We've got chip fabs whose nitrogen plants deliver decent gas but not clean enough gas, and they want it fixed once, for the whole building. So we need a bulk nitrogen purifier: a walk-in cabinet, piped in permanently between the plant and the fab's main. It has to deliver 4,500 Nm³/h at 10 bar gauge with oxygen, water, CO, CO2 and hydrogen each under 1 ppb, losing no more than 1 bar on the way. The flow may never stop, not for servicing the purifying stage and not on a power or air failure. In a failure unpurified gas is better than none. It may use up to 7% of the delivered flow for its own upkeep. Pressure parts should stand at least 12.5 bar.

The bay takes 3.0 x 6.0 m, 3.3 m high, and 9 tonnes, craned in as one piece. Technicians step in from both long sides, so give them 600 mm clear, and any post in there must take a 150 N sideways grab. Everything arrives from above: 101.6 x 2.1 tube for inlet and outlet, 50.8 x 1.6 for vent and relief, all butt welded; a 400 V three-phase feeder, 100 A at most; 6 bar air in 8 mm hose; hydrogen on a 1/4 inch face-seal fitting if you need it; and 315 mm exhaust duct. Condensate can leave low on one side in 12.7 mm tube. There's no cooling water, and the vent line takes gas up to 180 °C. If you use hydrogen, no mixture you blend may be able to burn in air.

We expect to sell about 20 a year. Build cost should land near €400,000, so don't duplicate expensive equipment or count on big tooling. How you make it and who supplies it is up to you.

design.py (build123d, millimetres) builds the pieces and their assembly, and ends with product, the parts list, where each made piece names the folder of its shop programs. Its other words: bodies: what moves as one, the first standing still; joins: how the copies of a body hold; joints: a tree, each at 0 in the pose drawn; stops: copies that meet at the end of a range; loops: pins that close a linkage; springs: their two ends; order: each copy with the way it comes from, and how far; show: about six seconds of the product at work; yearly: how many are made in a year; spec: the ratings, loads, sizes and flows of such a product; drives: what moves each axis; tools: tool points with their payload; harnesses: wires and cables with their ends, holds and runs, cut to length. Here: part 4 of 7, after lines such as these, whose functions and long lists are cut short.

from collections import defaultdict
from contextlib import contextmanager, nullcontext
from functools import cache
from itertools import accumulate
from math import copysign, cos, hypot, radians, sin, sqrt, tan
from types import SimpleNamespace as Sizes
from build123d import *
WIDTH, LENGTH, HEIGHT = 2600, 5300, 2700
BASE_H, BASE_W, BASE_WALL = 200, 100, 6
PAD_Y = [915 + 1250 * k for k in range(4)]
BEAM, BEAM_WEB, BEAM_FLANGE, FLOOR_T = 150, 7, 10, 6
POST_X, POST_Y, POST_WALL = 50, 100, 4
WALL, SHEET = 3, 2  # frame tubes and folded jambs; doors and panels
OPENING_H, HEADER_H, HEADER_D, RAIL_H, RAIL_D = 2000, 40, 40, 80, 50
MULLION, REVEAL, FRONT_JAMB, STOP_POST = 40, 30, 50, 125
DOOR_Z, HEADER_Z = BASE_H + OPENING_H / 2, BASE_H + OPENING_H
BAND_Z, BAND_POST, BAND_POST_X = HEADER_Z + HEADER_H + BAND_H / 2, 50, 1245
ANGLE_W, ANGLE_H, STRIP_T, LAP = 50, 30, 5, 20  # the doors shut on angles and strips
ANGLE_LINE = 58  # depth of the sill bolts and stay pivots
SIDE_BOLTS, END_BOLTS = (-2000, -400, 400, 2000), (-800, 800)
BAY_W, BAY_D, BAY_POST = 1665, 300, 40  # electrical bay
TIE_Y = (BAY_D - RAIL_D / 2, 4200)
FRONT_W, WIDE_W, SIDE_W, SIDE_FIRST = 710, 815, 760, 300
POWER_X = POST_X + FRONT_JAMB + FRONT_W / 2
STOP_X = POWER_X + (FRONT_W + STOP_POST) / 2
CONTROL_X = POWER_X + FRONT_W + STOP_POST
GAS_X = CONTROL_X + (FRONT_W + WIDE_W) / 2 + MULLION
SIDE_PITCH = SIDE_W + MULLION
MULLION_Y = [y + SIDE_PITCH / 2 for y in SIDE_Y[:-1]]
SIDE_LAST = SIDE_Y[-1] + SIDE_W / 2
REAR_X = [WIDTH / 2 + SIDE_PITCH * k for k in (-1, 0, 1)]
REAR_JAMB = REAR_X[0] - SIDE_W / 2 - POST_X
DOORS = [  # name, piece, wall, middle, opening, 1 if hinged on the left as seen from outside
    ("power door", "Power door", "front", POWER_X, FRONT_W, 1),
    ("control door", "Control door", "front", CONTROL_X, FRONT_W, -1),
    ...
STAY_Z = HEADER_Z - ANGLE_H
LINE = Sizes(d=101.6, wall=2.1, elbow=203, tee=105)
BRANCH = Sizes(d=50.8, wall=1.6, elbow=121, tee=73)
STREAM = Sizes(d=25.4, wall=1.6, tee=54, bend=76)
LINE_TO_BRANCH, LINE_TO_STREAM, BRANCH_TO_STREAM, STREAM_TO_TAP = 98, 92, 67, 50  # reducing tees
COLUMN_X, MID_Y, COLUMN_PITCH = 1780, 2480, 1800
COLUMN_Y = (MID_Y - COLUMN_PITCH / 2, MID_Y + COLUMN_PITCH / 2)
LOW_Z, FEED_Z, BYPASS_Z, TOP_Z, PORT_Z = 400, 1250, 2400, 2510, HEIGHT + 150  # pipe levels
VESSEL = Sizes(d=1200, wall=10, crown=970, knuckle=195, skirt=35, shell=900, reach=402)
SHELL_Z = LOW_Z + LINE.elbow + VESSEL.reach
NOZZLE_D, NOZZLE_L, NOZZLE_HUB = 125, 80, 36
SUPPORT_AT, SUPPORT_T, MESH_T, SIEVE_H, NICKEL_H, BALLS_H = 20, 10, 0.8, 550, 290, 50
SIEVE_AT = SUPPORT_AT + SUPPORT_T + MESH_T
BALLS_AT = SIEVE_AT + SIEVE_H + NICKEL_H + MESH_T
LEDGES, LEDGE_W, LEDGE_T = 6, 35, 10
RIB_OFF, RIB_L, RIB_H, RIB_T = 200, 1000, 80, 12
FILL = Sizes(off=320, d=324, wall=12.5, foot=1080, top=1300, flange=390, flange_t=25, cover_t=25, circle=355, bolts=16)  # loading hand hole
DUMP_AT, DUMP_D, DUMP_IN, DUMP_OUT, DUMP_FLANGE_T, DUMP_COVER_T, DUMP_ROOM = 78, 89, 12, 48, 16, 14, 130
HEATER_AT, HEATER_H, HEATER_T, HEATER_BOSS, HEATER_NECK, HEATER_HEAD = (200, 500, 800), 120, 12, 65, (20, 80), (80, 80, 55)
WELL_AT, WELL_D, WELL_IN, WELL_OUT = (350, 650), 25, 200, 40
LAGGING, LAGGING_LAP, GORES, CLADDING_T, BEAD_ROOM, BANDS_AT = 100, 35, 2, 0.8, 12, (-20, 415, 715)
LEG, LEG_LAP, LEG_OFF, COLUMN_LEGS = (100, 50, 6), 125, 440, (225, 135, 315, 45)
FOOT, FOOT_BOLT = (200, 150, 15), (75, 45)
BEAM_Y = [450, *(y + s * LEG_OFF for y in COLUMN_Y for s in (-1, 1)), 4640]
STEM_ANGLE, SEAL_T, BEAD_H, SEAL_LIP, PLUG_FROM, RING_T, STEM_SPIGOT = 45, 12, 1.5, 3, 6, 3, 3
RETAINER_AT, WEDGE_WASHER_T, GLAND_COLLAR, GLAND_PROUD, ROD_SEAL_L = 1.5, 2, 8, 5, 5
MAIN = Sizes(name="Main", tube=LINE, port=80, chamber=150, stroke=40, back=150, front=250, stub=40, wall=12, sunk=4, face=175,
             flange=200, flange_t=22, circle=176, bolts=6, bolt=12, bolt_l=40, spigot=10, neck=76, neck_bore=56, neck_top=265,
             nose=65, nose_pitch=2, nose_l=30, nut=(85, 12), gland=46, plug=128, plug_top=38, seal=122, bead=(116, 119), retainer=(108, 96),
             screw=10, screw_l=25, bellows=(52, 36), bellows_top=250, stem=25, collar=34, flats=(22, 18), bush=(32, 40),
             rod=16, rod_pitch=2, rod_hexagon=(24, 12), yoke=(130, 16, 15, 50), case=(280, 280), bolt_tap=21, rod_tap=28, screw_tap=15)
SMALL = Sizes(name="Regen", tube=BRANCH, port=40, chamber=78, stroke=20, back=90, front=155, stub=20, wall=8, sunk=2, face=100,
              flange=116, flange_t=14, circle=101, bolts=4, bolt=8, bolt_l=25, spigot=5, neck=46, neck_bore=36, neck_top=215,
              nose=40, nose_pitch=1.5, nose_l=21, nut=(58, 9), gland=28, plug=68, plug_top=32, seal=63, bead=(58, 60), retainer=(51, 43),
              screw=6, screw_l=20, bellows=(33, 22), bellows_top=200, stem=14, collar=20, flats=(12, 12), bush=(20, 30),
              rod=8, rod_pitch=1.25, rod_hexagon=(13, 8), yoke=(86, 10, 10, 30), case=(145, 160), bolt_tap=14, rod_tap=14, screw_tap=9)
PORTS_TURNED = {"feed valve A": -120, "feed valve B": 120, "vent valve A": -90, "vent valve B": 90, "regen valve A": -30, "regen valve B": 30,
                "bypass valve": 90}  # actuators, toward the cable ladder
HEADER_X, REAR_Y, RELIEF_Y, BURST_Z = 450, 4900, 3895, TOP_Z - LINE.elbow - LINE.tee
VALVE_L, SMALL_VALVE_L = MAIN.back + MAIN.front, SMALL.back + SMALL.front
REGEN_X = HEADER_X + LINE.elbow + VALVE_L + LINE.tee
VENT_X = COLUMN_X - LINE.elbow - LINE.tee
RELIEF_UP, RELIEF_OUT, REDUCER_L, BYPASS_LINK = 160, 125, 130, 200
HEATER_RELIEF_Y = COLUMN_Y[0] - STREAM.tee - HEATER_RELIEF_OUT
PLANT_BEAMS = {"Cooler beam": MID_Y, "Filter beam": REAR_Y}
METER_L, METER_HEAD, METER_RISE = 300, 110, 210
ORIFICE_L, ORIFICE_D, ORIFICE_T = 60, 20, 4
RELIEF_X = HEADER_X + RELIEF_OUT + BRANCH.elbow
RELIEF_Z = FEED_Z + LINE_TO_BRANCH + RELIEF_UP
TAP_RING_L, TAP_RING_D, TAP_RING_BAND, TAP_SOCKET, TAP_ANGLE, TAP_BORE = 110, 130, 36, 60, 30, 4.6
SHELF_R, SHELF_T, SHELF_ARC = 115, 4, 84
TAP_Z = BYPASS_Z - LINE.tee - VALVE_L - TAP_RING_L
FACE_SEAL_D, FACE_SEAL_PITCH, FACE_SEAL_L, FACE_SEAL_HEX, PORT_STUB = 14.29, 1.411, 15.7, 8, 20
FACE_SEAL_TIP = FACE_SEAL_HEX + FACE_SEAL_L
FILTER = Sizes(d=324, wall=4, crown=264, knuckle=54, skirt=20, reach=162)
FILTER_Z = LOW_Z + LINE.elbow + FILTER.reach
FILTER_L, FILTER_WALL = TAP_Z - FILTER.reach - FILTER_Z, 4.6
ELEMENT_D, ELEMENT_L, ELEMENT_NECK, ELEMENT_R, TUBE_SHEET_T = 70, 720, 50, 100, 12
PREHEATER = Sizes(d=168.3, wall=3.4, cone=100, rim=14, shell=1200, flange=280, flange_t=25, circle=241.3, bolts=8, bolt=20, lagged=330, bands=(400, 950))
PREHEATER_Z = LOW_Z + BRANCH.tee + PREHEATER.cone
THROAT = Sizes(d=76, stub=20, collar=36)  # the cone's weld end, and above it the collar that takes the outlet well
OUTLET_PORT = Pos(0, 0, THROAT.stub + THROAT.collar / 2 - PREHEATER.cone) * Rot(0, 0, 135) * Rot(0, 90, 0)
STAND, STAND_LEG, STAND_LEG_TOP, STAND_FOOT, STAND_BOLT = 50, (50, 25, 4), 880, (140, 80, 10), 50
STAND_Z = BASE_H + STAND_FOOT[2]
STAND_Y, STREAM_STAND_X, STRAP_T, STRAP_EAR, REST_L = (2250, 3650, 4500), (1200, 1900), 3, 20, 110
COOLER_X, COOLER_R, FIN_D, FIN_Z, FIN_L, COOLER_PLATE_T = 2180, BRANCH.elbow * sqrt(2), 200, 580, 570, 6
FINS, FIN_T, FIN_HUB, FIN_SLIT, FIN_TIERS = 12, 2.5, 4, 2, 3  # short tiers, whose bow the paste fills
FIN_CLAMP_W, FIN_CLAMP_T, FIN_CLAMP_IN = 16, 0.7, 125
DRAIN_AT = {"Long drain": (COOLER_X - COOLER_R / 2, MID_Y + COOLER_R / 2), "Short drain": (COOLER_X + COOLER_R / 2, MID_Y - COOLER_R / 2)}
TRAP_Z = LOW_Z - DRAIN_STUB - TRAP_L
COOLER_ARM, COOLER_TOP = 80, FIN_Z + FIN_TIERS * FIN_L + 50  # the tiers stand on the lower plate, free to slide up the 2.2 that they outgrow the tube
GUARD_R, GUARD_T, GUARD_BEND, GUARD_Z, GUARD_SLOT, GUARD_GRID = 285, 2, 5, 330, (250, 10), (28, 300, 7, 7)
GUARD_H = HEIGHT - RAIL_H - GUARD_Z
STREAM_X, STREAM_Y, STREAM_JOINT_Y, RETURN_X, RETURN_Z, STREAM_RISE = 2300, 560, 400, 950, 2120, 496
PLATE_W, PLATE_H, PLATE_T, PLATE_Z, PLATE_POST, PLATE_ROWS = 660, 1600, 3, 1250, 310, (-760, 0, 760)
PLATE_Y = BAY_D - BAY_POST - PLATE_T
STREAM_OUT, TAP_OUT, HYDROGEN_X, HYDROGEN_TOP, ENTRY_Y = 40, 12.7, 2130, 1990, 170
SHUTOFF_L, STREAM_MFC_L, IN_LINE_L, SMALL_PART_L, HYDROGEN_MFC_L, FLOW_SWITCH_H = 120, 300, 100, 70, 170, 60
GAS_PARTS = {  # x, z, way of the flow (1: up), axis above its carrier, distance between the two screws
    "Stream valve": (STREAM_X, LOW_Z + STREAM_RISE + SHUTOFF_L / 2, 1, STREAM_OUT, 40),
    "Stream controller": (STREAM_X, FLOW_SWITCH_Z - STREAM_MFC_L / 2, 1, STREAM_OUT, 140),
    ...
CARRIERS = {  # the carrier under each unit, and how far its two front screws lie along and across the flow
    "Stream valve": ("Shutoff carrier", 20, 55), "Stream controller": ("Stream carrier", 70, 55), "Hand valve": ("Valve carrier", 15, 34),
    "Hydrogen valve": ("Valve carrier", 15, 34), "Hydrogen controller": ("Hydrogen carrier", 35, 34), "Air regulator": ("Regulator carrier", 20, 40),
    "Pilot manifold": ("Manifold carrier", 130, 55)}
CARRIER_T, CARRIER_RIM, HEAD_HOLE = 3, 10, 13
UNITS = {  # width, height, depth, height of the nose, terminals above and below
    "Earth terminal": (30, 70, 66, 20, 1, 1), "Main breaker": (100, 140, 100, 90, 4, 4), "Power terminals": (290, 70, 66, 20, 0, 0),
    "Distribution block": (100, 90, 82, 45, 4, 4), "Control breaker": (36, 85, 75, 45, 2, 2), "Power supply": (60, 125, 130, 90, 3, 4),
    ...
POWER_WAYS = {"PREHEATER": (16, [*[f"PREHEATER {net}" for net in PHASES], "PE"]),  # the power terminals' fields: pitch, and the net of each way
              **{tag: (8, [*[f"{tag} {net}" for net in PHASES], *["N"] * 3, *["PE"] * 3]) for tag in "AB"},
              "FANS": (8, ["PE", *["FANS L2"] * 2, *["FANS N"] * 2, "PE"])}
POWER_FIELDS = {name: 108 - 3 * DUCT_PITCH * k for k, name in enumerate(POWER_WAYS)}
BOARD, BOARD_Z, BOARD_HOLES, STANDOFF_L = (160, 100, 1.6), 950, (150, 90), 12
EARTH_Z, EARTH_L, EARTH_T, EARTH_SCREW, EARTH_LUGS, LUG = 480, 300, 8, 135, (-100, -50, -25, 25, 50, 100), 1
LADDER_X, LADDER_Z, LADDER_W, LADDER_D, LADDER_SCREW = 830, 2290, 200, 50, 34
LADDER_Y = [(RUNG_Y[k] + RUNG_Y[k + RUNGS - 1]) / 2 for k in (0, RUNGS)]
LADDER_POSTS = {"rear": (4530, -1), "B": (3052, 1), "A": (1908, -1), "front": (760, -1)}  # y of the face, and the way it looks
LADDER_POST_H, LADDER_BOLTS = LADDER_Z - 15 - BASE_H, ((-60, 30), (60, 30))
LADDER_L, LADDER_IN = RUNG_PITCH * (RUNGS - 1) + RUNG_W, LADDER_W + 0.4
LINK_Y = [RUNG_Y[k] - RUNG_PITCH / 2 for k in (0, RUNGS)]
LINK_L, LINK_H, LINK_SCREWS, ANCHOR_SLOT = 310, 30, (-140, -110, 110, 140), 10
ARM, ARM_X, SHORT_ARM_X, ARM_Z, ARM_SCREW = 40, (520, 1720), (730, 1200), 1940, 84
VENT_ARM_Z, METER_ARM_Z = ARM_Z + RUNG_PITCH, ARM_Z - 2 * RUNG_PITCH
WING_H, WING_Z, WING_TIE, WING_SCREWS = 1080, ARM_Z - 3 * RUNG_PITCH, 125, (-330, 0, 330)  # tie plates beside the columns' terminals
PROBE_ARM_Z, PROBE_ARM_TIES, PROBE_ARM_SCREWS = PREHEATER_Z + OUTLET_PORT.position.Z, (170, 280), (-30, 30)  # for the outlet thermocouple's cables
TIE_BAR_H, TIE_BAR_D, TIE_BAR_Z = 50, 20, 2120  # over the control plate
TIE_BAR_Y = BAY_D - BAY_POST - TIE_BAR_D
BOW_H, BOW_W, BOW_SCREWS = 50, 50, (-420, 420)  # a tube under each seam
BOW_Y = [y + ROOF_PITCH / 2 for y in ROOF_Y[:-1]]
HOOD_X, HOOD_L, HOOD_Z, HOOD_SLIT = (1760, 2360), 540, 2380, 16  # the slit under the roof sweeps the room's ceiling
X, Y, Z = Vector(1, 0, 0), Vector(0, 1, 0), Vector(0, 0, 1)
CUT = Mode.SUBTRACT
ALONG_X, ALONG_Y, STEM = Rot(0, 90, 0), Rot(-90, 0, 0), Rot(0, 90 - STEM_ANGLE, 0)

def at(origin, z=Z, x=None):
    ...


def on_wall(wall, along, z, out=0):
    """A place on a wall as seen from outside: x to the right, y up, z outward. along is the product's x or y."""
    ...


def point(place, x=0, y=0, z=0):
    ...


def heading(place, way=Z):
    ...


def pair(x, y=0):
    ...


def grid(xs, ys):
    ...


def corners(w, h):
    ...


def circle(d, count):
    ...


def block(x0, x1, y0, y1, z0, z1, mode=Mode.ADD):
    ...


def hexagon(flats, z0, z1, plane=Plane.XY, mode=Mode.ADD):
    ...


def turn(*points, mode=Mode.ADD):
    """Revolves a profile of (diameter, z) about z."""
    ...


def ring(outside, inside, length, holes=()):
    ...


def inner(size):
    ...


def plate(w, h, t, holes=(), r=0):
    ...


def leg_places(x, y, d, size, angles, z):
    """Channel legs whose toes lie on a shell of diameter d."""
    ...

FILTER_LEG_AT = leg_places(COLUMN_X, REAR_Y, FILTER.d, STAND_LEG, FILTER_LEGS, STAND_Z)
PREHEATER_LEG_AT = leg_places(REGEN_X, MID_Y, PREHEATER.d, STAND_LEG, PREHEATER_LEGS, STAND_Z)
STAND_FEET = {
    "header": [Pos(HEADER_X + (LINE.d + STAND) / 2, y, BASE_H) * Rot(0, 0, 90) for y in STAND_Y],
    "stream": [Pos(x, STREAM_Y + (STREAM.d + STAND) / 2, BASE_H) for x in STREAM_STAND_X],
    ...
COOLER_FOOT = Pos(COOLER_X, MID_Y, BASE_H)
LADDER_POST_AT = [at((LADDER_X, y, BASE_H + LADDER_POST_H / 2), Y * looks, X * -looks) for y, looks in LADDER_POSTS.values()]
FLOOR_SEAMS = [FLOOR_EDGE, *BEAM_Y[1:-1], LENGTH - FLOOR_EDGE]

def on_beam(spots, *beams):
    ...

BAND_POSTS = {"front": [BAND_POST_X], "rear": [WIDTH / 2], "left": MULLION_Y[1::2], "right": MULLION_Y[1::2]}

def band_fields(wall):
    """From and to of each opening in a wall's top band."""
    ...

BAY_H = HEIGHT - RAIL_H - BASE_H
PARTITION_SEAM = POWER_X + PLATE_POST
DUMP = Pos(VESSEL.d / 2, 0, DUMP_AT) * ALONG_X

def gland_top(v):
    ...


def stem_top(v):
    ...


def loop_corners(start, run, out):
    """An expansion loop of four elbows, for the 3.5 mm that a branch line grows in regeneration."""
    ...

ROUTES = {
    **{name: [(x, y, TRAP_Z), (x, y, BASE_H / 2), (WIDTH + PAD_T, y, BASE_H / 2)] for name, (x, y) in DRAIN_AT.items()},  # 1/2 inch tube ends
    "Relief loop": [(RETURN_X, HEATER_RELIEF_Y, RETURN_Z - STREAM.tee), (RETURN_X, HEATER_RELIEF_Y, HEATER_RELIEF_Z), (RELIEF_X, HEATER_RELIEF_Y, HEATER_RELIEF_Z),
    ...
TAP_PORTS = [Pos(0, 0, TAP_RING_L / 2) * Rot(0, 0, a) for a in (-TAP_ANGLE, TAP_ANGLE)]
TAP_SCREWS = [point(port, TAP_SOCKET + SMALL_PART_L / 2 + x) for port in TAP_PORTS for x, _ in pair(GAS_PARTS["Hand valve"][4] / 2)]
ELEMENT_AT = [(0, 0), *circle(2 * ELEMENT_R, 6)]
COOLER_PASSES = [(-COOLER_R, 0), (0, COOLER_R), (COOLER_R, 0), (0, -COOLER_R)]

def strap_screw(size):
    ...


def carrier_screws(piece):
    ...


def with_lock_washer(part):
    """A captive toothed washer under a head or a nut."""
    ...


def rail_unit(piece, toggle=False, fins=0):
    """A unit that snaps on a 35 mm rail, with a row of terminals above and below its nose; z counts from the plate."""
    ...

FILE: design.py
def make_power_terminals():
    _, h, depth, nose, *_ = UNITS["Power terminals"]
    with BuildPart() as p:
        add(rail_unit("Power terminals"))
        for name, (pitch, nets) in POWER_WAYS.items():
            with Locations((POWER_FIELDS[name], 0, depth - 21)), GridLocations(pitch, (h + nose) / 2, len(nets), 2):
                Box(0.6 * pitch, 6, 6, mode=CUT)
    return p.part


def make_power_supply():
    return rail_unit("Power supply")


def make_fuse_module():
    return rail_unit("Fuse module")


def make_safety_relay():
    return rail_unit("Safety relay")


def make_stop_relay():
    return rail_unit("Stop relay")


def make_limit_controller():
    return rail_unit("Limit controller")


def make_controller():
    return rail_unit("Controller")


def make_signal_module():
    return rail_unit("Signal module")


def make_alarm_relays():
    return rail_unit("Alarm relays")


def make_insulation_monitor():
    return rail_unit("Insulation monitor")


def make_network_switch():
    return rail_unit("Network switch")


def make_signal_terminals():
    return rail_unit("Signal terminals")


def make_earth_bar():
    return plate(EARTH_L, 25, EARTH_T, [(6.6, pair(EARTH_SCREW)), (6, grid(EARTH_LUGS, [0]))])


def make_interface_board():
    return plate(*BOARD, [(3.2, corners(*BOARD_HOLES))], 2)


def make_board_standoff():
    return ring(4.2, 3, STANDOFF_L)


# ================================================================ Screws
def cap_screw(d, length, head, key):
    with BuildPart() as p:
        turn((0, -length), (d - 1.2, -length), (d, 0.6 - length), (d, 0), (head, 0), (head, 0.9 * d), (head - 0.18 * d, d), (0, d))
        hexagon(key, 0.45 * d, d, mode=CUT)
    return p.part


def button_screw(d, length, head, key):
    h = 0.55 * d
    with BuildPart() as p:
        turn((0, -length), (d - 1.2, -length), (d, 0.6 - length), (d, 0), (head, 0), (head, 0.15 * h), (0.905 * head, 0.4 * h), (0.4 * head, h), (0, h))
        hexagon(key, 0.4 * h, h, mode=CUT)
    return p.part


def hexagon_bolt(d, length, flats, h):
    with BuildPart() as p:
        turn((0, -length), (d - 1.2, -length), (d, 0.6 - length), (d, 0), (0, 0))
        hexagon(flats, 0, h)
    return p.part


def make_hinge_screw():
    with BuildPart() as p:
        turn((0, -12), (4, -12), (5, -11.5), (5, -3.1), (11.2, 0), (0, 0))
        hexagon(3, -2.2, 0, mode=CUT)
    return p.part


def make_panel_screw():
    return button_screw(6, 12, 10.5, 4)


def make_earth_screw():
    return with_lock_washer(button_screw(6, 8, 10.5, 4))


def make_device_screw():
    return button_screw(5, 10, 9.5, 3)


def make_main_seal_screw():
    return button_screw(MAIN.screw, MAIN.screw_l, 17.5, 6)


def make_regen_seal_screw():
    return button_screw(SMALL.screw, SMALL.screw_l, 10.5, 4)


def make_main_bonnet_screw():
    return cap_screw(MAIN.bolt, MAIN.bolt_l, 18, 10)


def make_regen_bonnet_screw():
    return cap_screw(SMALL.bolt, SMALL.bolt_l, 13, 6)


def make_stand_bolt():
    return hexagon_bolt(8, 16, 13, 5.3)


def make_beam_bolt():
    return hexagon_bolt(8, 25, 13, 5.3)


def make_sill_bolt():
    return hexagon_bolt(10, 16, 16, 6.4)


def make_column_bolt():
    return hexagon_bolt(16, 35, 24, 10)


def make_heater_bolt():
    return hexagon_bolt(PREHEATER.bolt, 50, 30, 12.5)


def make_clinch_nut():
    with BuildPart() as p:
        turn((5, -0.9), (6.4, -0.9), (6.4, 0), (8.7, 0), (8.7, 2), (5, 2))
    return p.part


def make_board_screw():
    with BuildPart() as p:
        turn((0, -6), (2.3, -6), (3, -5.6), (3, 0), (5.6, 0), (5.6, 1.1), (3.2, 2.4), (0, 2.4))
        with PolarLocations(0, 2, angular_range=180):
            block(-1.4, 1.4, -0.3, 0.3, 1, 2.4, CUT)
    return p.part


# ================================================================ Where each copy goes, what holds it, and in which order
places = defaultdict(list)
bodies = defaultdict(list, cabinet=[])
joins, joints, stops, loops, springs, drives, order = ([] for _ in range(7))
benches = [order]
FLIP, OVER = Rot(0, 0, 180), Rot(180, 0, 0)


def copy_of(piece, place, body=None, **held):
    """Names one more copy of a piece. held: for each kind of join, the copy or copies that it is joined to."""
    places[piece].append(place)
    name = f"{piece}-{len(places[piece])}"
    if body:
        bodies[body].append(name)
    for how, others in held.items():
        joins.extend([name, other, how] for other in ([others] if isinstance(others, str) else others))
    return name


def place_of(copy):
    piece, _, number = copy.rpartition("-")
    return places[piece][int(number) - 1]


def step(names, way=None, travel=80, **words):
    """way: where the copies come from, or a list of straight moves from their place outward."""
    if benches[-1] and way is not None:
        words |= {"path": way} if isinstance(way, list) else {"from": way, "travel": travel}
    benches[-1].append({"put": names, **words})


def fit(piece, *spots, way=None, travel=80, body=None, in_place=None, **held):
    """Puts copies in one step; they come along their own z unless a way is given."""
    names = [copy_of(piece, spot, body, **held) for spot in spots]
    if in_place:
        step(names, in_place=in_place)
    else:
        step(names, heading(spots[0]) if way is None else way, travel)
    return names[0] if len(names) == 1 else names


def screws(piece, place, spots, z=0, body=None, travel=55):
    return fit(piece, *[place * Pos(*s, z) for s in spots], travel=travel, body=body)


def unit(fixed, moving, place, name, on="cabinet", inside=Pos(), way=None, travel=80, **held):
    """A bought unit: its fixed part on one body, its moving part a body of its own."""
    parts = [copy_of(fixed, place, None if on == "cabinet" else on, **held), copy_of(moving, place * inside, name)]
    step(parts, heading(place) if way is None else way, travel)
    return parts


def joint(name, kind, spot, axis, on="cabinet", **words):
    joints.append({"name": name, "type": kind, "on": on, "moves": name, "at": spot, "axis": axis, **words})


@contextmanager
def aside(name, way, travel):
    """What is fitted inside this block is built on the bench, and then goes in as one."""
    benches.append([])
    yield
    order.append({"group": name, "steps": benches.pop()})
    step(["@" + name], way, travel)


def earth_stud(place, sheet, body=None):
    """Welded on before the coat, and masked."""
    fit("Earth stud", place, body=body, weld=sheet)
    fit("Earth nut", place * Pos(0, 0, 2 + LUG), body=body)


def lay_base():
    z = BASE_H / 2
    sides = [fit("Base side rail", on_wall("left", LENGTH / 2, z))]
    ends = [fit("Base end rail", on_wall(wall, WIDTH / 2, z), travel=150, weld=sides) for wall in ("front", "rear")]
    kinds = {y: "Column beam" if y in FLOOR_SEAMS else "Cross beam" for y in BEAM_Y} | {y: piece for piece, y in PLANT_BEAMS.items()}
    beams = {y: fit(piece, Pos(WIDTH / 2, y, BASE_H - FLOOR_T - BEAM / 2), travel=200, weld=sides) for y, piece in kinds.items()}
    sides.append(fit("Base drain rail", on_wall("right", LENGTH / 2, z), travel=150, weld=[*ends, *beams.values()]))
    for wall, side in zip(("left", "right"), sides):
        fit("Lifting pad", *[on_wall(wall, y, z) for y in PAD_Y], weld=side)
    for piece in DRAIN_AT:
        fit(piece, Pos(ROUTES[piece][0]), way=[X * -160, Z * 200])
    for k, piece in enumerate(("Front floor", "First column floor", "Middle floor", "Second column floor", "Rear floor")):
        y0, y1 = FLOOR_SEAMS[k:k + 2]
        under = [beam for y, beam in (*beams.items(), *zip((FLOOR_SEAMS[0], FLOOR_SEAMS[-1]), ends)) if y0 <= y <= y1]
        fit(piece, Pos(WIDTH / 2, (y0 + y1) / 2, BASE_H - FLOOR_T), weld=under + sides)
    earth_stud(Pos(POWER_X, BAY_D / 2, BASE_H), "Front floor-1")


def lay_column(name, y, feet):
    """Gas flows down through nickel, then sieve; regeneration gas flows up. Gives the bottom and the top elbow.

    The pieces are electropolished while they are open and are welded under argon; the vessel is tested with gas, so that no liquid enters it.
    """
    low = Pos(COLUMN_X, y, SHELL_Z)
    high, port, dump = low * Pos(0, 0, VESSEL.shell), low * Pos(FILL.off, 0, FILL.top), low * DUMP
    wells = [at((COLUMN_X - VESSEL.d / 2, y, SHELL_Z + z), -X) for z in WELL_AT]
    nozzle = Pos(0, 0, VESSEL.reach - NOZZLE_L)
    with aside(name, Z, 2700):
        shell = fit("Column shell", low)
        ledges = [fit("Support ledge", low * Pos(0, 0, SUPPORT_AT - LEDGE_T) * Rot(0, 0, a), way=-Z, weld=shell) for a in range(0, 360, 360 // LEDGES)]
        with aside(name + " support", Z, VESSEL.shell + RIB_H):
            support = fit("Bed support", low * Pos(0, 0, SUPPORT_AT), weld=ledges)
            fit("Support rib", *[low * Pos(*s, SUPPORT_AT - RIB_H) for s in pair(0, RIB_OFF)], way=-Z, weld=support)
        mesh = fit("Support mesh", low * Pos(0, 0, SIEVE_AT - MESH_T), travel=VESSEL.shell, weld=support)  # trimmed to the shell; spot welds
        outlet = fit("Nozzle", low * OVER * nozzle, weld=fit("Bottom head", low * OVER, travel=120, weld=shell))
        ends = [bend("Line elbow", (COLUMN_X, y, LOW_Z), -X, Z, way=-Z, weld=outlet)]
        leg_at = leg_places(COLUMN_X, y, VESSEL.d, LEG, COLUMN_LEGS, BASE_H + FOOT[2])
        legs = [fit("Column leg", place, way=heading(place, X), travel=400, weld=shell) for place in leg_at]
        for foot, leg in zip(feet, legs):
            fit("Column foot", foot, way=-Z, weld=leg)
        fit("Thermowell", *wells, travel=WELL_IN + 40, weld=shell)
        fit("Dump nozzle", dump, weld=shell)
        with aside(name + " head", Z, 120):
            head = fit("Top head", high, weld=shell)
            inlet = fit("Nozzle", high * nozzle, weld=head)
            ends.append(bend("Line elbow", (COLUMN_X, y, TOP_Z), -X, -Z, way=Z, weld=inlet))
            fit("Diffuser", high * nozzle, way=-Z, travel=400, weld=inlet)
            fit("Lifting lug", *[high * Rot(0, 0, a) * Rot(90, 0, 0) for a in (90, -90)], way=Z, travel=200, weld=head)
            fit("Fill flange", port, weld=fit("Fill tube", low * Pos(FILL.off, 0, FILL.foot), travel=300, weld=head))
        fit("Regen ring", dump * Pos(0, 0, DUMP_OUT - RING_T))
        cover = fit("Dump cover", dump * Pos(0, 0, DUMP_OUT))
        screws("Regen bonnet screw", dump, circle(SMALL.circle, SMALL.bolts), DUMP_OUT + DUMP_COVER_T)

        # Each layer is run in through a sock under nitrogen and raked level: the head is empty above it.
        # The top mesh goes in rolled up, and the balls hold it down as the bed settles.
        sieve = fit("Sieve bed", low * Pos(0, 0, SIEVE_AT), in_place="poured", rests=mesh)
        nickel = fit("Nickel bed", low * Pos(0, 0, SIEVE_AT + SIEVE_H), in_place="poured", rests=sieve)
        mesh = fit("Top mesh", low * Pos(0, 0, BALLS_AT - MESH_T), in_place="opened", rests=nickel)
        fit("Ball layer", low * Pos(0, 0, BALLS_AT), in_place="poured", rests=mesh)
        fit("Fill ring", port * Pos(0, 0, FILL.flange_t - RING_T))
        fit("Fill cover", port * Pos(0, 0, FILL.flange_t))
        screws("Main bonnet screw", port, circle(FILL.circle, FILL.bolts), FILL.flange_t + FILL.cover_t)

        for z in HEATER_AT:
            fit("Band heater", low * Pos(0, 0, z - HEATER_H / 2), travel=1500, clamp=shell)
        lagging = [fit(f"{side} lagging", low, in_place="tied") for side in ("Left", "Right")]
        quarters = zip(("Dump", "Column", "Probe", "Column"), [low * Pos(0, 0, -LAGGING_LAP) * Rot(0, 0, a) for a in range(0, 360, 90)])
        sheets = [fit(f"{kind} cladding", place, way=heading(place, X), travel=300) for kind, place in quarters]
        fit("Cladding band", *[low * Pos(0, 0, z) for z in BANDS_AT], in_place="wound", tie=sheets)
        fit("Top jacket", high, in_place="tied", rests=lagging)
        fit("Dump jacket", dump, travel=120, press=cover)
        fit("Thermocouple", *[well * Pos(0, 0, WELL_OUT) for well in wells], travel=320)
        fit("Heater head", *[at((COLUMN_X - VESSEL.d / 2 - HEATER_BOSS, y, SHELL_Z + z), -X, Z) for z in HEATER_AT], travel=120)
    fit("Column bolt", *[foot * Pos(*s, FOOT[2]) for foot in feet for s in pair(*FOOT_BOLT)], travel=55)
    return ends


def bolt_down(feet):
    heads = [point(foot, *s, STAND_FOOT[2]) for foot in feet for s in pair(STAND_BOLT)]
    fit("Beam bolt" if on_beam(heads, *PLANT_BEAMS.values()) else "Stand bolt", *map(Pos, heads), travel=30)


def stand_on_legs(legs, feet, shell):
    for leg, foot in zip(legs, feet):
        fit("Stand foot", foot, way=-Z, weld=fit("Stand leg", leg, way=heading(leg, X), travel=200, weld=shell))


def bend(piece, corner, first, second, **words):
    """An elbow at a corner; first and second: the ways that its ends face."""
    return fit(piece, at(corner, second, first), **words)


def lay_filter():
    low = Pos(COLUMN_X, REAR_Y, FILTER_Z)
    sheet_at = low * Pos(0, 0, FILTER_L - TUBE_SHEET_T)
    with aside("filter", Z, 1800):
        sheet = fit("Tube sheet", sheet_at)
        fit("Filter element", *[sheet_at * Pos(*s) for s in ELEMENT_AT], way=-Z, weld=sheet)
        shell = fit("Filter shell", low, way=-Z, travel=FILTER_L, weld=sheet)
        nozzles = [fit("Nozzle", end * Pos(0, 0, FILTER.reach - NOZZLE_L), weld=fit("Filter head", end, weld=seam))
                   for end, seam in ((low * OVER, shell), (low * Pos(0, 0, FILTER_L), sheet))]
        inlet = bend("Line elbow", (COLUMN_X, REAR_Y, LOW_Z), -X, Z, way=-Z, weld=nozzles[0])
        stand_on_legs(FILTER_LEG_AT, STAND_FEET["filter"], shell)
    bolt_down(STAND_FEET["filter"])
    return inlet, nozzles[1]

def lay_preheater():
    v, low = PREHEATER, Pos(REGEN_X, MID_Y, PREHEATER_Z)
    face = low * Pos(0, 0, v.shell + v.flange_t)
    with aside("preheater", Z, 2400):
        shell = fit("Preheater shell", low)
        cone = fit("Preheater cone", low, way=-Z, weld=shell)
        fit("Outlet well", low * OUTLET_PORT * Pos(0, 0, THROAT.d / 2), weld=cone)
        fit("Preheater flange", low * Pos(0, 0, v.shell), weld=shell)
        stand_on_legs(PREHEATER_LEG_AT, STAND_FEET["preheater"], shell)
        fit("Preheater ring", face * Pos(0, 0, -RING_T))
        fit("Immersion heater", face, travel=v.shell + 40)
        screws("Heater bolt", face, circle(v.circle, v.bolts), v.flange_t)
        halves = [fit("Preheater lagging", half, way=heading(half, X), travel=200) for half in (low, low * FLIP)]
        fit("Preheater band", *[low * Pos(0, 0, z) for z in v.bands], in_place="wound", tie=halves)
    bolt_down(STAND_FEET["preheater"])
    return shell, cone


def lay_cooler():
    """Gives the first and the last of the four passes."""
    middle = Pos(COOLER_X, MID_Y)
    with aside("cooler", X, 800):
        foot = fit("Column foot", COOLER_FOOT)
        post = fit("Cooler stand", at((COOLER_X, MID_Y - STAND / 2, (BASE_H + FOOT[2] + FIN_Z - COOLER_PLATE_T) / 2), -Y, X), way=Z, weld=foot)
        shelf = fit("Cooler plate", middle * Pos(0, 0, FIN_Z - COOLER_PLATE_T), weld=post)
        tubes = fit("Cooler tube", *[middle * Pos(*s, LOW_Z + BRANCH.elbow) for s in COOLER_PASSES], weld=shelf)
        for spot in COOLER_PASSES:
            halves = [shelf, shelf]
            for tier in range(FIN_TIERS):
                star = at(point(middle, *spot, FIN_Z + tier * FIN_L), Z, Vector(spot))
                halves = [fit("Star fin", half, way=[heading(half, X) * BRANCH.d / 2, Z * (TOP_Z - FIN_Z)], rests=below) for half, below in zip((star, star * FLIP), halves)]
                fit("Fin clamp", *[star * Pos(0, 0, z - FIN_CLAMP_W / 2) for z in (FIN_CLAMP_IN, FIN_L - FIN_CLAMP_IN)], in_place="wound", clamp=halves)
        spacer = fit("Cooler plate", middle * Pos(0, 0, COOLER_TOP), travel=150, weld=tubes)
        a, b, c, _ = (point(middle, *s, TOP_Z) for s in COOLER_PASSES)
        sumps = [fit("Drain bend", at((*spot, LOW_Z), Z, b - a), way=-Z, weld=tubes[k:k + 2]) for k, spot in zip((0, 2), DRAIN_AT.values())]
        for (pipe, spot), sump in zip(DRAIN_AT.items(), sumps):
            fit("Drain trap", Pos(*spot, TRAP_Z), way=X, travel=400, weld=[sump, f"{pipe}-1"])
        half = bend("Branch elbow", b, c - b, -Z, way=Z, weld=tubes[1])
        bend("Branch elbow", c, b - c, -Z, way=Z, weld=[half, tubes[2]])
        fit("Cooler guard", at((COOLER_X, MID_Y, GUARD_Z + GUARD_H / 2), X, Y), travel=400, weld=[shelf, spacer])
    for s in (-1, 1):
        fit("Column bolt", COOLER_FOOT * Pos(s * FOOT_BOLT[0], s * FOOT_BOLT[1], FOOT[2]), way=[Z * 55, Y * s * 150])
    return tubes[0], tubes[-1]


valves, transducers = [], {}


def valve(name, v, end, run, lean, **words):
    """Welds a valve body into a line. end: the middle of the port under its seat; run: the way to its other port."""
    place = at(Vector(end) + run * v.back, lean, run)
    body = fit(f"{v.name} body", place, **words)
    valves.append((name, v, place * STEM, body))
    return body


def lay_loop(last, start, run, out):
    ways = [run, out, run, -out, run]
    for corner, before, after in zip(loop_corners(start, run, out), ways, ways[1:]):
        last = bend("Branch elbow", corner, -before, after, way=Z, travel=60, weld=last)
    return last


def lay_pipework(columns, filter_ends, preheater, cone, cooler_ends):
    """Every joint is an orbital butt weld under argon. Gives the side stream's two ends at the gas panel, and the tap rings."""
    side, top = dict(way=-X, travel=130), dict(way=Z, travel=130)
    product_tees, regen_loops, vent_loops, feed_valves, discs, rings = [], [], [], [], [], {}
    for tag, y, inward, (bottom, head) in zip("AB", COLUMN_Y, (Y, -Y), columns):
        last = fit("Bottom run", at((COLUMN_X - LINE.elbow, y, LOW_Z), -X), weld=bottom)
        low_tee = fit("Reducing tee", at((REGEN_X, y, LOW_Z), inward, X), **side, weld=last)
        last = valve(f"product valve {tag}", MAIN, (REGEN_X - LINE.tee, y, LOW_Z), -X, Z, **side, weld=low_tee)
        last = fit("Tee extension", at((HEADER_X + LINE.elbow, y, LOW_Z), -X), weld=last)
        product_tees.append(fit("Line tee", at((HEADER_X, y, LOW_Z), X, Y), **side, weld=last))

        top_tee = fit("Reducing tee", at((VENT_X, y, TOP_Z), inward, X), **top, weld=head)
        last = fit("Top run", at((VENT_X - LINE.tee, y, TOP_Z), -X), weld=top_tee)
        last = bend("Line elbow", (HEADER_X, y, TOP_Z), X, -Z, **side, weld=last)
        last = fit("Burst tee", at((HEADER_X, y, BURST_Z), X, Z), way=-Z, weld=last)
        discs.append(fit("Burst disc", at((HEADER_X + LINE_TO_STREAM, y, BURST_Z), X), weld=last))
        last = fit("Riser", at((HEADER_X, y, BURST_Z - LINE.tee), -Z), weld=last)
        last = rings[f"column {tag}"] = fit("Tap ring", Pos(HEADER_X, y, FEED_Z + LINE.elbow + VALVE_L) * Rot(0, 0, -inward.Y * TAP_ANGLE), way=-Z, weld=last)
        feed_valves.append(valve(f"feed valve {tag}", MAIN, (HEADER_X, y, FEED_Z + LINE.elbow), Z, inward, way=-Z, weld=last))

        for name, x, z, lean, out, source, ends in (("regen", REGEN_X, LOW_Z, Z, -X, low_tee, regen_loops), ("vent", VENT_X, TOP_Z, -X, X, top_tee, vent_loops)):
            end = Vector(x, y, z) + inward * LINE_TO_BRANCH
            last = valve(f"{name} valve {tag}", SMALL, end, inward, lean, way=inward, weld=source)
            ends.append(lay_loop(last, end + inward * SMALL_VALVE_L, inward, out))

    # Regeneration: preheater to the columns' feet; their heads to the cooler, the orifice and the vent stack
    fit("Branch tee", Pos(REGEN_X, MID_Y, LOW_Z) * Rot(0, 0, 90), way=[Z * -110, Y * 200, X * -1300], weld=[*regen_loops, cone])
    last = fit("Branch tee", at((VENT_X, MID_Y, TOP_Z), X, Y), **top, weld=vent_loops)
    last = fit("Vent run", at((VENT_X + BRANCH.tee, MID_Y, TOP_Z), X), **top, weld=last)
    bend("Branch elbow", (COOLER_X - COOLER_R, MID_Y, TOP_Z), -X, -Z, **top, weld=[last, cooler_ends[0]])
    vent = Pos(COOLER_X, MID_Y - COOLER_R, TOP_Z - BRANCH.elbow)
    fit("Vent stack", vent * Pos(0, 0, ORIFICE_L), weld=fit("Vent orifice", vent, weld=cooler_ends[1]))

    # Product: header, filter, taps
    reducer = fit("Reducer", at((HEADER_X, COLUMN_Y[0] - LINE.tee, LOW_Z), -Y), weld=product_tees[0])
    fit("Product header", at((HEADER_X, COLUMN_Y[0] + LINE.tee, LOW_Z), Y), **side, weld=product_tees)
    last = fit("Product run", at((HEADER_X, COLUMN_Y[1] + LINE.tee, LOW_Z), Y), weld=product_tees[1])
    last = bend("Line elbow", (HEADER_X, REAR_Y, LOW_Z), -Y, X, way=Y, weld=last)
    fit("Filter run", at((HEADER_X + LINE.elbow, REAR_Y, LOW_Z), X), **top, weld=[last, filter_ends[0]])
    rings["outlet"] = fit("Tap ring", Pos(COLUMN_X, REAR_Y, TAP_Z) * Rot(0, 0, TAP_ANGLE - 90), weld=filter_ends[1])

    # Feed, from the columns back to the inlet: header, relief tee, flow meter, taps
    last = bend("Line elbow", (HEADER_X, COLUMN_Y[0], FEED_Z), Y, Z, **side, weld=feed_valves[0])
    last = fit("Feed header", at((HEADER_X, COLUMN_Y[0] + LINE.elbow, FEED_Z), Y), weld=last)
    short = fit("Tee extension", Pos(HEADER_X, COLUMN_Y[1], FEED_Z + LINE.tee), **side, weld=feed_valves[1])
    last = fit("Line tee", at((HEADER_X, COLUMN_Y[1], FEED_Z), Z, Y), **side, weld=[last, short])
    last = fit("Feed link", at((HEADER_X, COLUMN_Y[1] + LINE.tee, FEED_Z), Y), weld=last)
    relief_tee = fit("Reducing tee", at((HEADER_X, RELIEF_Y, FEED_Z), Z, Y), **side, weld=last)
    last = fit("Flow meter", at((HEADER_X, RELIEF_Y + LINE.tee + METER_L / 2, FEED_Z), Z, Y), way=Y, weld=relief_tee)
    last = fit("Meter run", at((HEADER_X, RELIEF_Y + LINE.tee + METER_L, FEED_Z), Y), weld=last)
    last = bend("Line elbow", (HEADER_X, REAR_Y, FEED_Z), -Y, Z, **side, weld=last)
    last = fit("Inlet drop", Pos(HEADER_X, REAR_Y, FEED_Z + LINE.elbow), weld=last)
    rings["inlet"] = fit("Tap ring", Pos(HEADER_X, REAR_Y, TAP_Z) * Rot(0, 0, -TAP_ANGLE - 90), weld=last)

    # Roof ports and the bypass between them
    bypass = []
    for name, x, inward, piece in (("inlet", HEADER_X, X, "Bypass link"), ("outlet", COLUMN_X, -X, "Bypass tube")):
        last = valve(f"{name} valve", MAIN, (x, REAR_Y, TAP_Z + TAP_RING_L), Z, -Y, **top, weld=rings[name])
        last = fit("Line tee", at((x, REAR_Y, BYPASS_Z), inward, Z), **top, weld=last)
        fit("Port tube", Pos(x, REAR_Y, BYPASS_Z + LINE.tee), weld=last)
        bypass.append(fit(piece, at(Vector(x, REAR_Y, BYPASS_Z) + inward * LINE.tee, inward), weld=last))
    valve("bypass valve", MAIN, (HEADER_X + LINE.tee + BYPASS_LINK, REAR_Y, BYPASS_Z), X, -Y, way=Z, travel=200, weld=bypass)

    # Captured relief: the feed's valve, both burst discs and the preheater's valve share one stack
    last = fit("Relief valve", Pos(HEADER_X, RELIEF_Y, RELIEF_Z), weld=relief_tee)
    last = bend("Branch elbow", (RELIEF_X, RELIEF_Y, RELIEF_Z), -X, Z, way=X, weld=last)
    last = fit("Relief riser", Pos(RELIEF_X, RELIEF_Y, RELIEF_Z + BRANCH.elbow), weld=last)
    last = fit("Stack tee", at((RELIEF_X, RELIEF_Y, BURST_Z), -Y, Z), **top, weld=last)
    fit("Relief stack", Pos(RELIEF_X, RELIEF_Y, BURST_Z + BRANCH.tee), weld=last)
    last = fit("Burst link", at((RELIEF_X, RELIEF_Y - BRANCH_TO_STREAM, BURST_Z), -Y), **top, weld=last)
    last = fit("Stream tee", at((RELIEF_X, COLUMN_Y[1], BURST_Z), -X, Y), way=-Z, weld=[last, discs[1]])
    last = fit("Burst line", at((RELIEF_X, COLUMN_Y[1] - STREAM.tee, BURST_Z), -Y), way=-Z, weld=last)
    last = fit("Stream tee", at((RELIEF_X, COLUMN_Y[0], BURST_Z), -X, Y), way=-Z, weld=[last, discs[0]])
    relief = fit("Preheater relief", at((RELIEF_X, HEATER_RELIEF_Y, BURST_Z), Z, Y), way=-Y, weld=last)

    # Side stream: from the product header to the gas panel, and from there past the relief valve to the preheater
    stream = fit("Stream tube", Pos(ROUTES["Stream tube"][0]), way=-Y, weld=reducer)
    last = fit("Preheater feed", Pos(ROUTES["Preheater feed"][0]), way=[X * -110, Y * -2600], weld=preheater)
    branch = fit("Stream tee", at((RETURN_X, HEATER_RELIEF_Y, RETURN_Z), -Z, Y), way=-Y, weld=last)
    fit("Relief loop", Pos(ROUTES["Relief loop"][0]), way=-Z, weld=[branch, relief])
    return (stream, fit("Stream return", Pos(ROUTES["Stream return"][0]), way=-Y, weld=branch)), rings


def hand_valve(name, place, **words):
    parts = unit("Hand valve", "Hand valve knob", place, name, **words)
    joint(name, "hinge", place.position, heading(place), range=[0, 90], holds_by=parts)
    return parts[0]


def lay_taps(rings):
    """Each column has a gauge of its own, and is bled through its sample valve before a cover comes off."""
    for tag, name in rings.items():
        place = place_of(name)
        for use, port in zip(("sample", "gauge"), TAP_PORTS[::1 if tag in ("inlet", "column A") else -1]):
            end = place * port * Pos(TAP_SOCKET + SMALL_PART_L, 0) * ALONG_X
            last = hand_valve(f"{tag} {use} valve", place * port * Pos(TAP_SOCKET + SMALL_PART_L / 2, 0), way=heading(end), weld=name)
            if use == "sample":
                fit("Sample port", end * Pos(0, 0, PORT_STUB), weld=last)
                fit("Sample cap", end * Pos(0, 0, PORT_STUB + FACE_SEAL_TIP))
            else:
                transducers[tag] = fit("Pressure transducer", end * FLIP, travel=200, weld=last)
        shelf = place * Pos(0, 0, TAP_RING_L / 2 - TAP_OUT - SHELF_T)
        fit("Tap shelf", shelf, way=[Z * -25, heading(place, X) * 60], weld=name)
        fit("Device screw", *[shelf * Pos(s.X, s.Y) * OVER for s in TAP_SCREWS], way=[Z * -30, heading(place, X) * 115])


def lay_valve_trim(name, v, seat, body):
    """The bellows is welded to plug and gland, and a rod seal backs it up. Air opens a valve and its spring shuts it; the bypass works the other way round."""
    top, axis = stem_top(v), heading(seat)
    bush_at, maker = gland_top(v) - v.bush[1], "Bypass" if name == "bypass valve" else v.name
    fit(f"{v.name} ring", seat * Pos(0, 0, v.face - RING_T))
    with aside(name + " trim", axis, v.face + 20):
        plug = fit(f"{v.name} plug", seat, body=name)
        stem = fit(f"{v.name} stem", seat, body=name, weld=plug)
        folds = fit(f"{v.name} bellows", seat * Pos(0, 0, v.plug_top), travel=top)
        cap = fit(f"{v.name} gland", seat, travel=top, weld=folds)
        fit(f"{v.name} bonnet", seat, travel=top, weld=cap)
        fit(f"{v.name} rod seal", seat * Pos(0, 0, bush_at - ROD_SEAL_L - 0.5), travel=100)
        fit(f"{v.name} bush", seat * Pos(0, 0, bush_at), press=cap)
        seal = fit(f"{v.name} seat seal", seat, way=-axis, body=name)
        fit(f"{v.name} retainer", seat, way=-axis, body=name)
        fit(f"{v.name} lock washer", seat * Pos(0, 0, RETAINER_AT) * OVER, body=name)
        fit(f"{v.name} seal screw", seat * Pos(0, 0, RETAINER_AT - WEDGE_WASHER_T) * OVER, body=name)
    screws(f"{v.name} bonnet screw", seat, circle(v.circle, v.bolts), v.face + v.flange_t, travel=top - v.face + v.bolt_l)
    joint(name, "slide", point(seat, z=bush_at + v.bush[1] / 2), axis, range=[0, v.stroke])
    stops.extend([{"joint": name, "at": 0, "between": [seal, body]}, {"joint": name, "at": v.stroke, "between": [stem, cap]}])
    springs.append({"copy": folds, "from": ["cabinet", point(seat, z=v.bellows_top)], "to": [name, point(seat, z=v.plug_top)]})

    yoke = seat * Pos(0, 0, v.neck_top) * Rot(0, 0, PORTS_TURNED.get(name, 0))
    with aside(name + " actuator", axis, 80):
        motor = [copy_of(f"{maker} actuator", yoke), copy_of(f"{maker} actuator rod", seat * Pos(0, 0, top), name)]
        step(motor)
        fit(f"{v.name} yoke nut", yoke * Pos(0, 0, v.yoke[1]), way=heading(yoke, X), travel=v.case[0])
    # At 5.5 bar two 250 pistons give 54 kN against a spring of 25 to 29 kN, two 125 pistons 13.5 kN against 7 to 8.5 kN.
    # At 14 bar the gas lifts with 15.2 and 3.8 kN, which leaves 17 MPa on the seals' beads.
    rated, peak = (20000, 25000) if v is MAIN else (5000, 6500)
    drives.append({"joint": name, "by": motor, "rated": rated, "peak": peak, "speed": 10, "brake": False})


def lay_stands(kind, piece, strap, size, top, levels, facing):
    for k, foot in enumerate(STAND_FEET[kind]):
        def face(z):
            return at(foot.position + facing * STAND / 2 + Z * (z - BASE_H), facing, Z.cross(facing))
        with aside(f"{kind} stand {k + 1}", -facing, REST_L):
            post = fit(piece, face((STAND_Z + top) / 2), way=Z, weld=fit("Stand foot", foot))
            if LOW_Z not in levels:
                fit("Header rest", face(LOW_Z - size.d / 2) * Pos(0, 0, REST_L / 2) * ALONG_Y, way=facing, weld=post)
        bolt_down([foot])
        for z in levels:
            fit(strap, face(z) * Rot(0, 0, 90), travel=130)
            screws("Stand bolt", face(z), pair(0, strap_screw(size)), STRAP_T, travel=130)


def lay_jackets():
    """After the helium test."""
    fit("Regen jacket", Pos(REGEN_X, MID_Y, LOW_Z), in_place="tied")
    fit("Outlet thermocouple", place_of("Outlet well-1") * Pos(0, 0, WELL_OUT), travel=120)
    fit("Vent jacket", Pos(VENT_X, MID_Y, TOP_Z), in_place="tied")
    fit("Valve jacket", *places["Regen body"], in_place="tied")
    for end, y in zip(("Front", "Rear"), COLUMN_Y):
        fit(f"{end} foot jacket", Pos(COLUMN_X, y, LOW_Z), in_place="tied")
        fit(f"{end} head jacket", Pos(COLUMN_X, y, TOP_Z), in_place="tied")


def lay_arm(piece, span, post, z, toward, **words):
    y, looks = LADDER_POSTS[post]
    root = at((LADDER_X, y, z), Y * looks, toward)
    fit(piece, root * Pos(sum(span) / 2 - LADDER_X, 0, ARM), **words)
    screws("Panel screw", root, pair(ARM_SCREW), WALL)


def lay_links(y, front_wall):
    """front_wall: the thickness of what the links' front ends are screwed to."""
    for s in (-1, 1):
        flange = at((LADDER_X + s * LADDER_IN / 2, y, LADDER_Z - LADDER_SCREW), X * s, Y)
        fit("Ladder link", flange * Pos(0, 0, -WALL), way=[Z * -700, X * -1100])
        fit("Panel screw", *[flange * Pos(u, 0, front_wall if u < 0 else SHEET) for u in LINK_SCREWS], travel=30)


def lay_ladder():
    """Each ladder slides in from the front over its two posts, the rear one first."""
    for piece, y, faces in (("Rear ladder", LADDER_Y[1], LADDER_POST_AT[:2]), ("Front ladder", LADDER_Y[0], LADDER_POST_AT[2:])):
        for face in faces:
            fit("Ladder post", face, way=Z, travel=HEIGHT)
            screws("Stand bolt", face * ALONG_Y, LADDER_BOLTS, WALL - LADDER_POST_H / 2)
        fit(piece, Pos(LADDER_X, y, LADDER_Z), way=-Y, travel=y + 700)
    for s in (-1, 1):
        fit("Panel screw", *[at((LADDER_X + s * (LADDER_W / 2 + SHEET + 0.2), y - looks * LADDER_SCREW, LADDER_Z - LADDER_SCREW), X * s) for y, looks in LADDER_POSTS.values()], travel=30)
    lay_links(LINK_Y[1], SHEET)
    for tag in "AB":
        y, looks = LADDER_POSTS[tag]
        wing = at((LADDER_X + LADDER_W / 2, y, WING_Z), X, Y * looks)
        fit("Tie plate", wing, way=Y * looks, travel=200)
        screws("Panel screw", wing, grid([-LADDER_SCREW], WING_SCREWS), WALL)
        lay_arm("Short arm", SHORT_ARM_X, tag, VENT_ARM_Z, X, way=-X, travel=SHORT_ARM_X[1])
    flange = at((LADDER_X + LADDER_W / 2, LADDER_POSTS["B"][0], PROBE_ARM_Z), X, Y)
    fit("Probe arm", flange, travel=40)
    screws("Panel screw", flange, grid([-LADDER_SCREW], PROBE_ARM_SCREWS), WALL, travel=30)
    lay_arm("Short arm", SHORT_ARM_X, "rear", METER_ARM_Z, -X, way=-X, travel=SHORT_ARM_X[1])
    lay_arm("Ladder arm", ARM_X, "rear", ARM_Z, X, way=-X, travel=ARM_X[1])


def lay_frame():
    """One weldment, painted, then lowered over the tested skid."""
    edges = {x: (x - w / 2, x + w / 2) for _, _, wall, x, w, _ in DOORS if wall == "front"}
    uprights = {  # piece, middle, upside down, and the middles of the strips behind it
        "front": [("Front jamb", POST_X + FRONT_JAMB / 2, False, [edges[POWER_X][0]]), ("Stop post", STOP_X, False, [edges[POWER_X][1], edges[CONTROL_X][0]]),
                  ("Hinge mullion", BAY_W, True, [BAY_W]), ("Front jamb", WIDTH - POST_X - FRONT_JAMB / 2, True, [edges[GAS_X][1]])],
        "rear": [("Rear jamb", POST_X + REAR_JAMB / 2, True, []), *[("Rear mullion", x + SIDE_PITCH / 2, False, []) for x in REAR_X[:2]],
                 ("Rear jamb", WIDTH - POST_X - REAR_JAMB / 2, False, [])]}
    kinds = ("Hinge mullion", "Plain mullion", "Middle mullion", "Plain mullion", "Hinge mullion")
    for wall, jamb in (("left", "Fan jamb"), ("right", "Plain jamb")):
        uprights[wall] = [(jamb, (POST_Y + SIDE_FIRST) / 2, wall == "right", [SIDE_FIRST]),
                          *[(kind, y, (wall == "left") == (y < LENGTH / 2), [y]) for kind, y in zip(kinds, MULLION_Y)],
                          ("End jamb", (SIDE_LAST + LENGTH - POST_Y) / 2, wall == "right", [SIDE_LAST])]
    bands = {"front": ("Front", "Sounder"), "rear": ("Rear", "Rear"), "left": ("Near", "Middle", "Far"), "right": ("Near", "Middle", "Far")}
    post_at = [at((x, y, (BASE_H + HEIGHT) / 2), -Y, X) for x, y in ((POST_X / 2, 0), (WIDTH - POST_X / 2, 0), (WIDTH - POST_X / 2, LENGTH - POST_Y), (POST_X / 2, LENGTH - POST_Y))]
    walls = {"front": ("End", WIDTH / 2), "right": ("Side", LENGTH / 2), "rear": ("End", WIDTH / 2), "left": ("Side", LENGTH / 2)}
    tops, strips = {}, {}
    with aside("frame", Z, HEIGHT):
        first = post = fit("Corner post", post_at[0])
        for k, (wall, (size, middle)) in enumerate(walls.items()):
            posts, inside = [post, first] if wall == "left" else [post], -heading(on_wall(wall, 0, 0))
            header = fit(f"{size} header", on_wall(wall, middle, HEADER_Z + HEADER_H / 2), weld=posts)
            tops[wall] = fit(f"{size} top rail", on_wall(wall, middle, HEIGHT - RAIL_H / 2), weld=posts)
            sill = fit(f"{size} sill", on_wall(wall, middle, BASE_H), travel=100, weld=posts)
            if wall != "rear":
                fit(f"{wall.title()} head angle", on_wall(wall, middle, STAY_Z), travel=100, weld=header)
            if wall != "left":
                post = fit("Corner post", post_at[k + 1], way=-inside, travel=120, weld=[header, tops[wall], sill])
            for piece, along, flipped, behind in uprights[wall]:
                member = fit(piece, on_wall(wall, along, DOOR_Z) * Rot(0, 0, 180 * flipped), weld=[header, sill])
                for edge in behind:
                    strips[wall, edge] = fit("Mullion strip" if edge == along else "Jamb strip", on_wall(wall, edge, DOOR_Z, -REVEAL - STRIP_T), way=inside, weld=member)
            fit("Band post", *[on_wall(wall, along, BAND_Z) for along in BAND_POSTS[wall]], weld=[header, tops[wall]])
            for piece, field in zip(bands[wall], band_fields(wall)):  # stitch welded from inside
                fit(f"{piece} band panel", on_wall(wall, sum(field) / 2, BAND_Z), weld=[header, tops[wall]])
        side = fit("Side partition", at((BAY_W - SHEET, 0, BASE_H), X, Y), way=Y, travel=100, weld=strips["front", BAY_W])
        tie, _ = (fit(piece, at((WIDTH / 2, y + RAIL_D / 2, HEIGHT - RAIL_H / 2), Y, -X), way=Z, travel=100, weld=[tops["left"], tops["right"]])
                  for piece, y in zip(("Bay tie", "Rear tie"), TIE_Y))
        fit("Roof bow", *[at((WIDTH / 2, y + BOW_W / 2, HEIGHT - BOW_H / 2), Y, -X) for y in BOW_Y], way=Z, travel=100, weld=[tops["left"], tops["right"]])
        bay = fit("Bay post", *[on_wall("front", x + s * PLATE_POST, BASE_H + BAY_H / 2, BAY_POST - BAY_D) for x in (POWER_X, CONTROL_X, GAS_X) for s in (-1, 1)], weld=tie)
        fit("Tie bar", on_wall("front", CONTROL_X, TIE_BAR_Z, -TIE_BAR_Y), travel=BAY_D, weld=bay[2:4])
        left = fit("Left partition", at((0, BAY_D + SHEET, BASE_H), -Y, X), way=[Y * 80, X * 100], weld=bay[:2])
        right = fit("Right partition", at(((PARTITION_SEAM + BAY_W) / 2, BAY_D + SHEET, (BASE_H + HEIGHT - 1) / 2), -Y, X), way=Y, weld=[*bay[1:4], side])
        fit("Ladder anchor", at((LADDER_X, BAY_D + SHEET, LADDER_Z - LADDER_SCREW), -Y, X), way=Y, weld=[left, right])
        sheet = fit("Gas partition", at((WIDTH, BAY_D, BASE_H), Y, -X), way=[Y * 80, X * -100], weld=bay[4:])
        fit("Gas hood", Pos(sum(HOOD_X) / 2, BAY_D + SHEET + HOOD_L / 2, HOOD_Z - SHEET) * OVER, way=-Z, travel=400, weld=sheet)
    for wall, (size, middle) in walls.items():
        screws("Sill bolt", on_wall(wall, middle, BASE_H) * ALONG_Y, grid(SIDE_BOLTS if size == "Side" else END_BOLTS, [ANGLE_LINE]), STRIP_T)


def on_plate(x, z, out=0):
    return on_wall("front", x, z, out - PLATE_Y)


def carrier_place(piece):
    x, z, way, *_ = GAS_PARTS[piece]
    return on_plate(x, z) * Rot(0, 0, 90 * way)


def gas_place(piece):
    return carrier_place(piece) * Pos(0, 0, CARRIER_T + GAS_PARTS[piece][3])


@contextmanager
def on_carrier(piece):
    """The unit that is fitted inside this block gets its carrier on the bench."""
    place = carrier_place(piece)
    with aside(f"{piece.lower()} on its carrier", -Y, 80):
        fit(CARRIERS[piece][0], place)
        yield
        screws("Device screw", place * OVER, pair(GAS_PARTS[piece][4] / 2))
    screws("Panel screw", place, carrier_screws(piece), CARRIER_T, travel=220)


def air_valve(piece, size, rated, **held):
    name, place = piece.lower(), gas_place(piece)
    parts = unit(piece, piece + " stem", place, name, **held)
    joint(name, "slide", place.position, heading(place), range=[0, round(inner(size))])
    drives.append({"joint": name, "by": parts, "rated": rated, "peak": rated, "speed": 50, "brake": False})
    return parts[0]
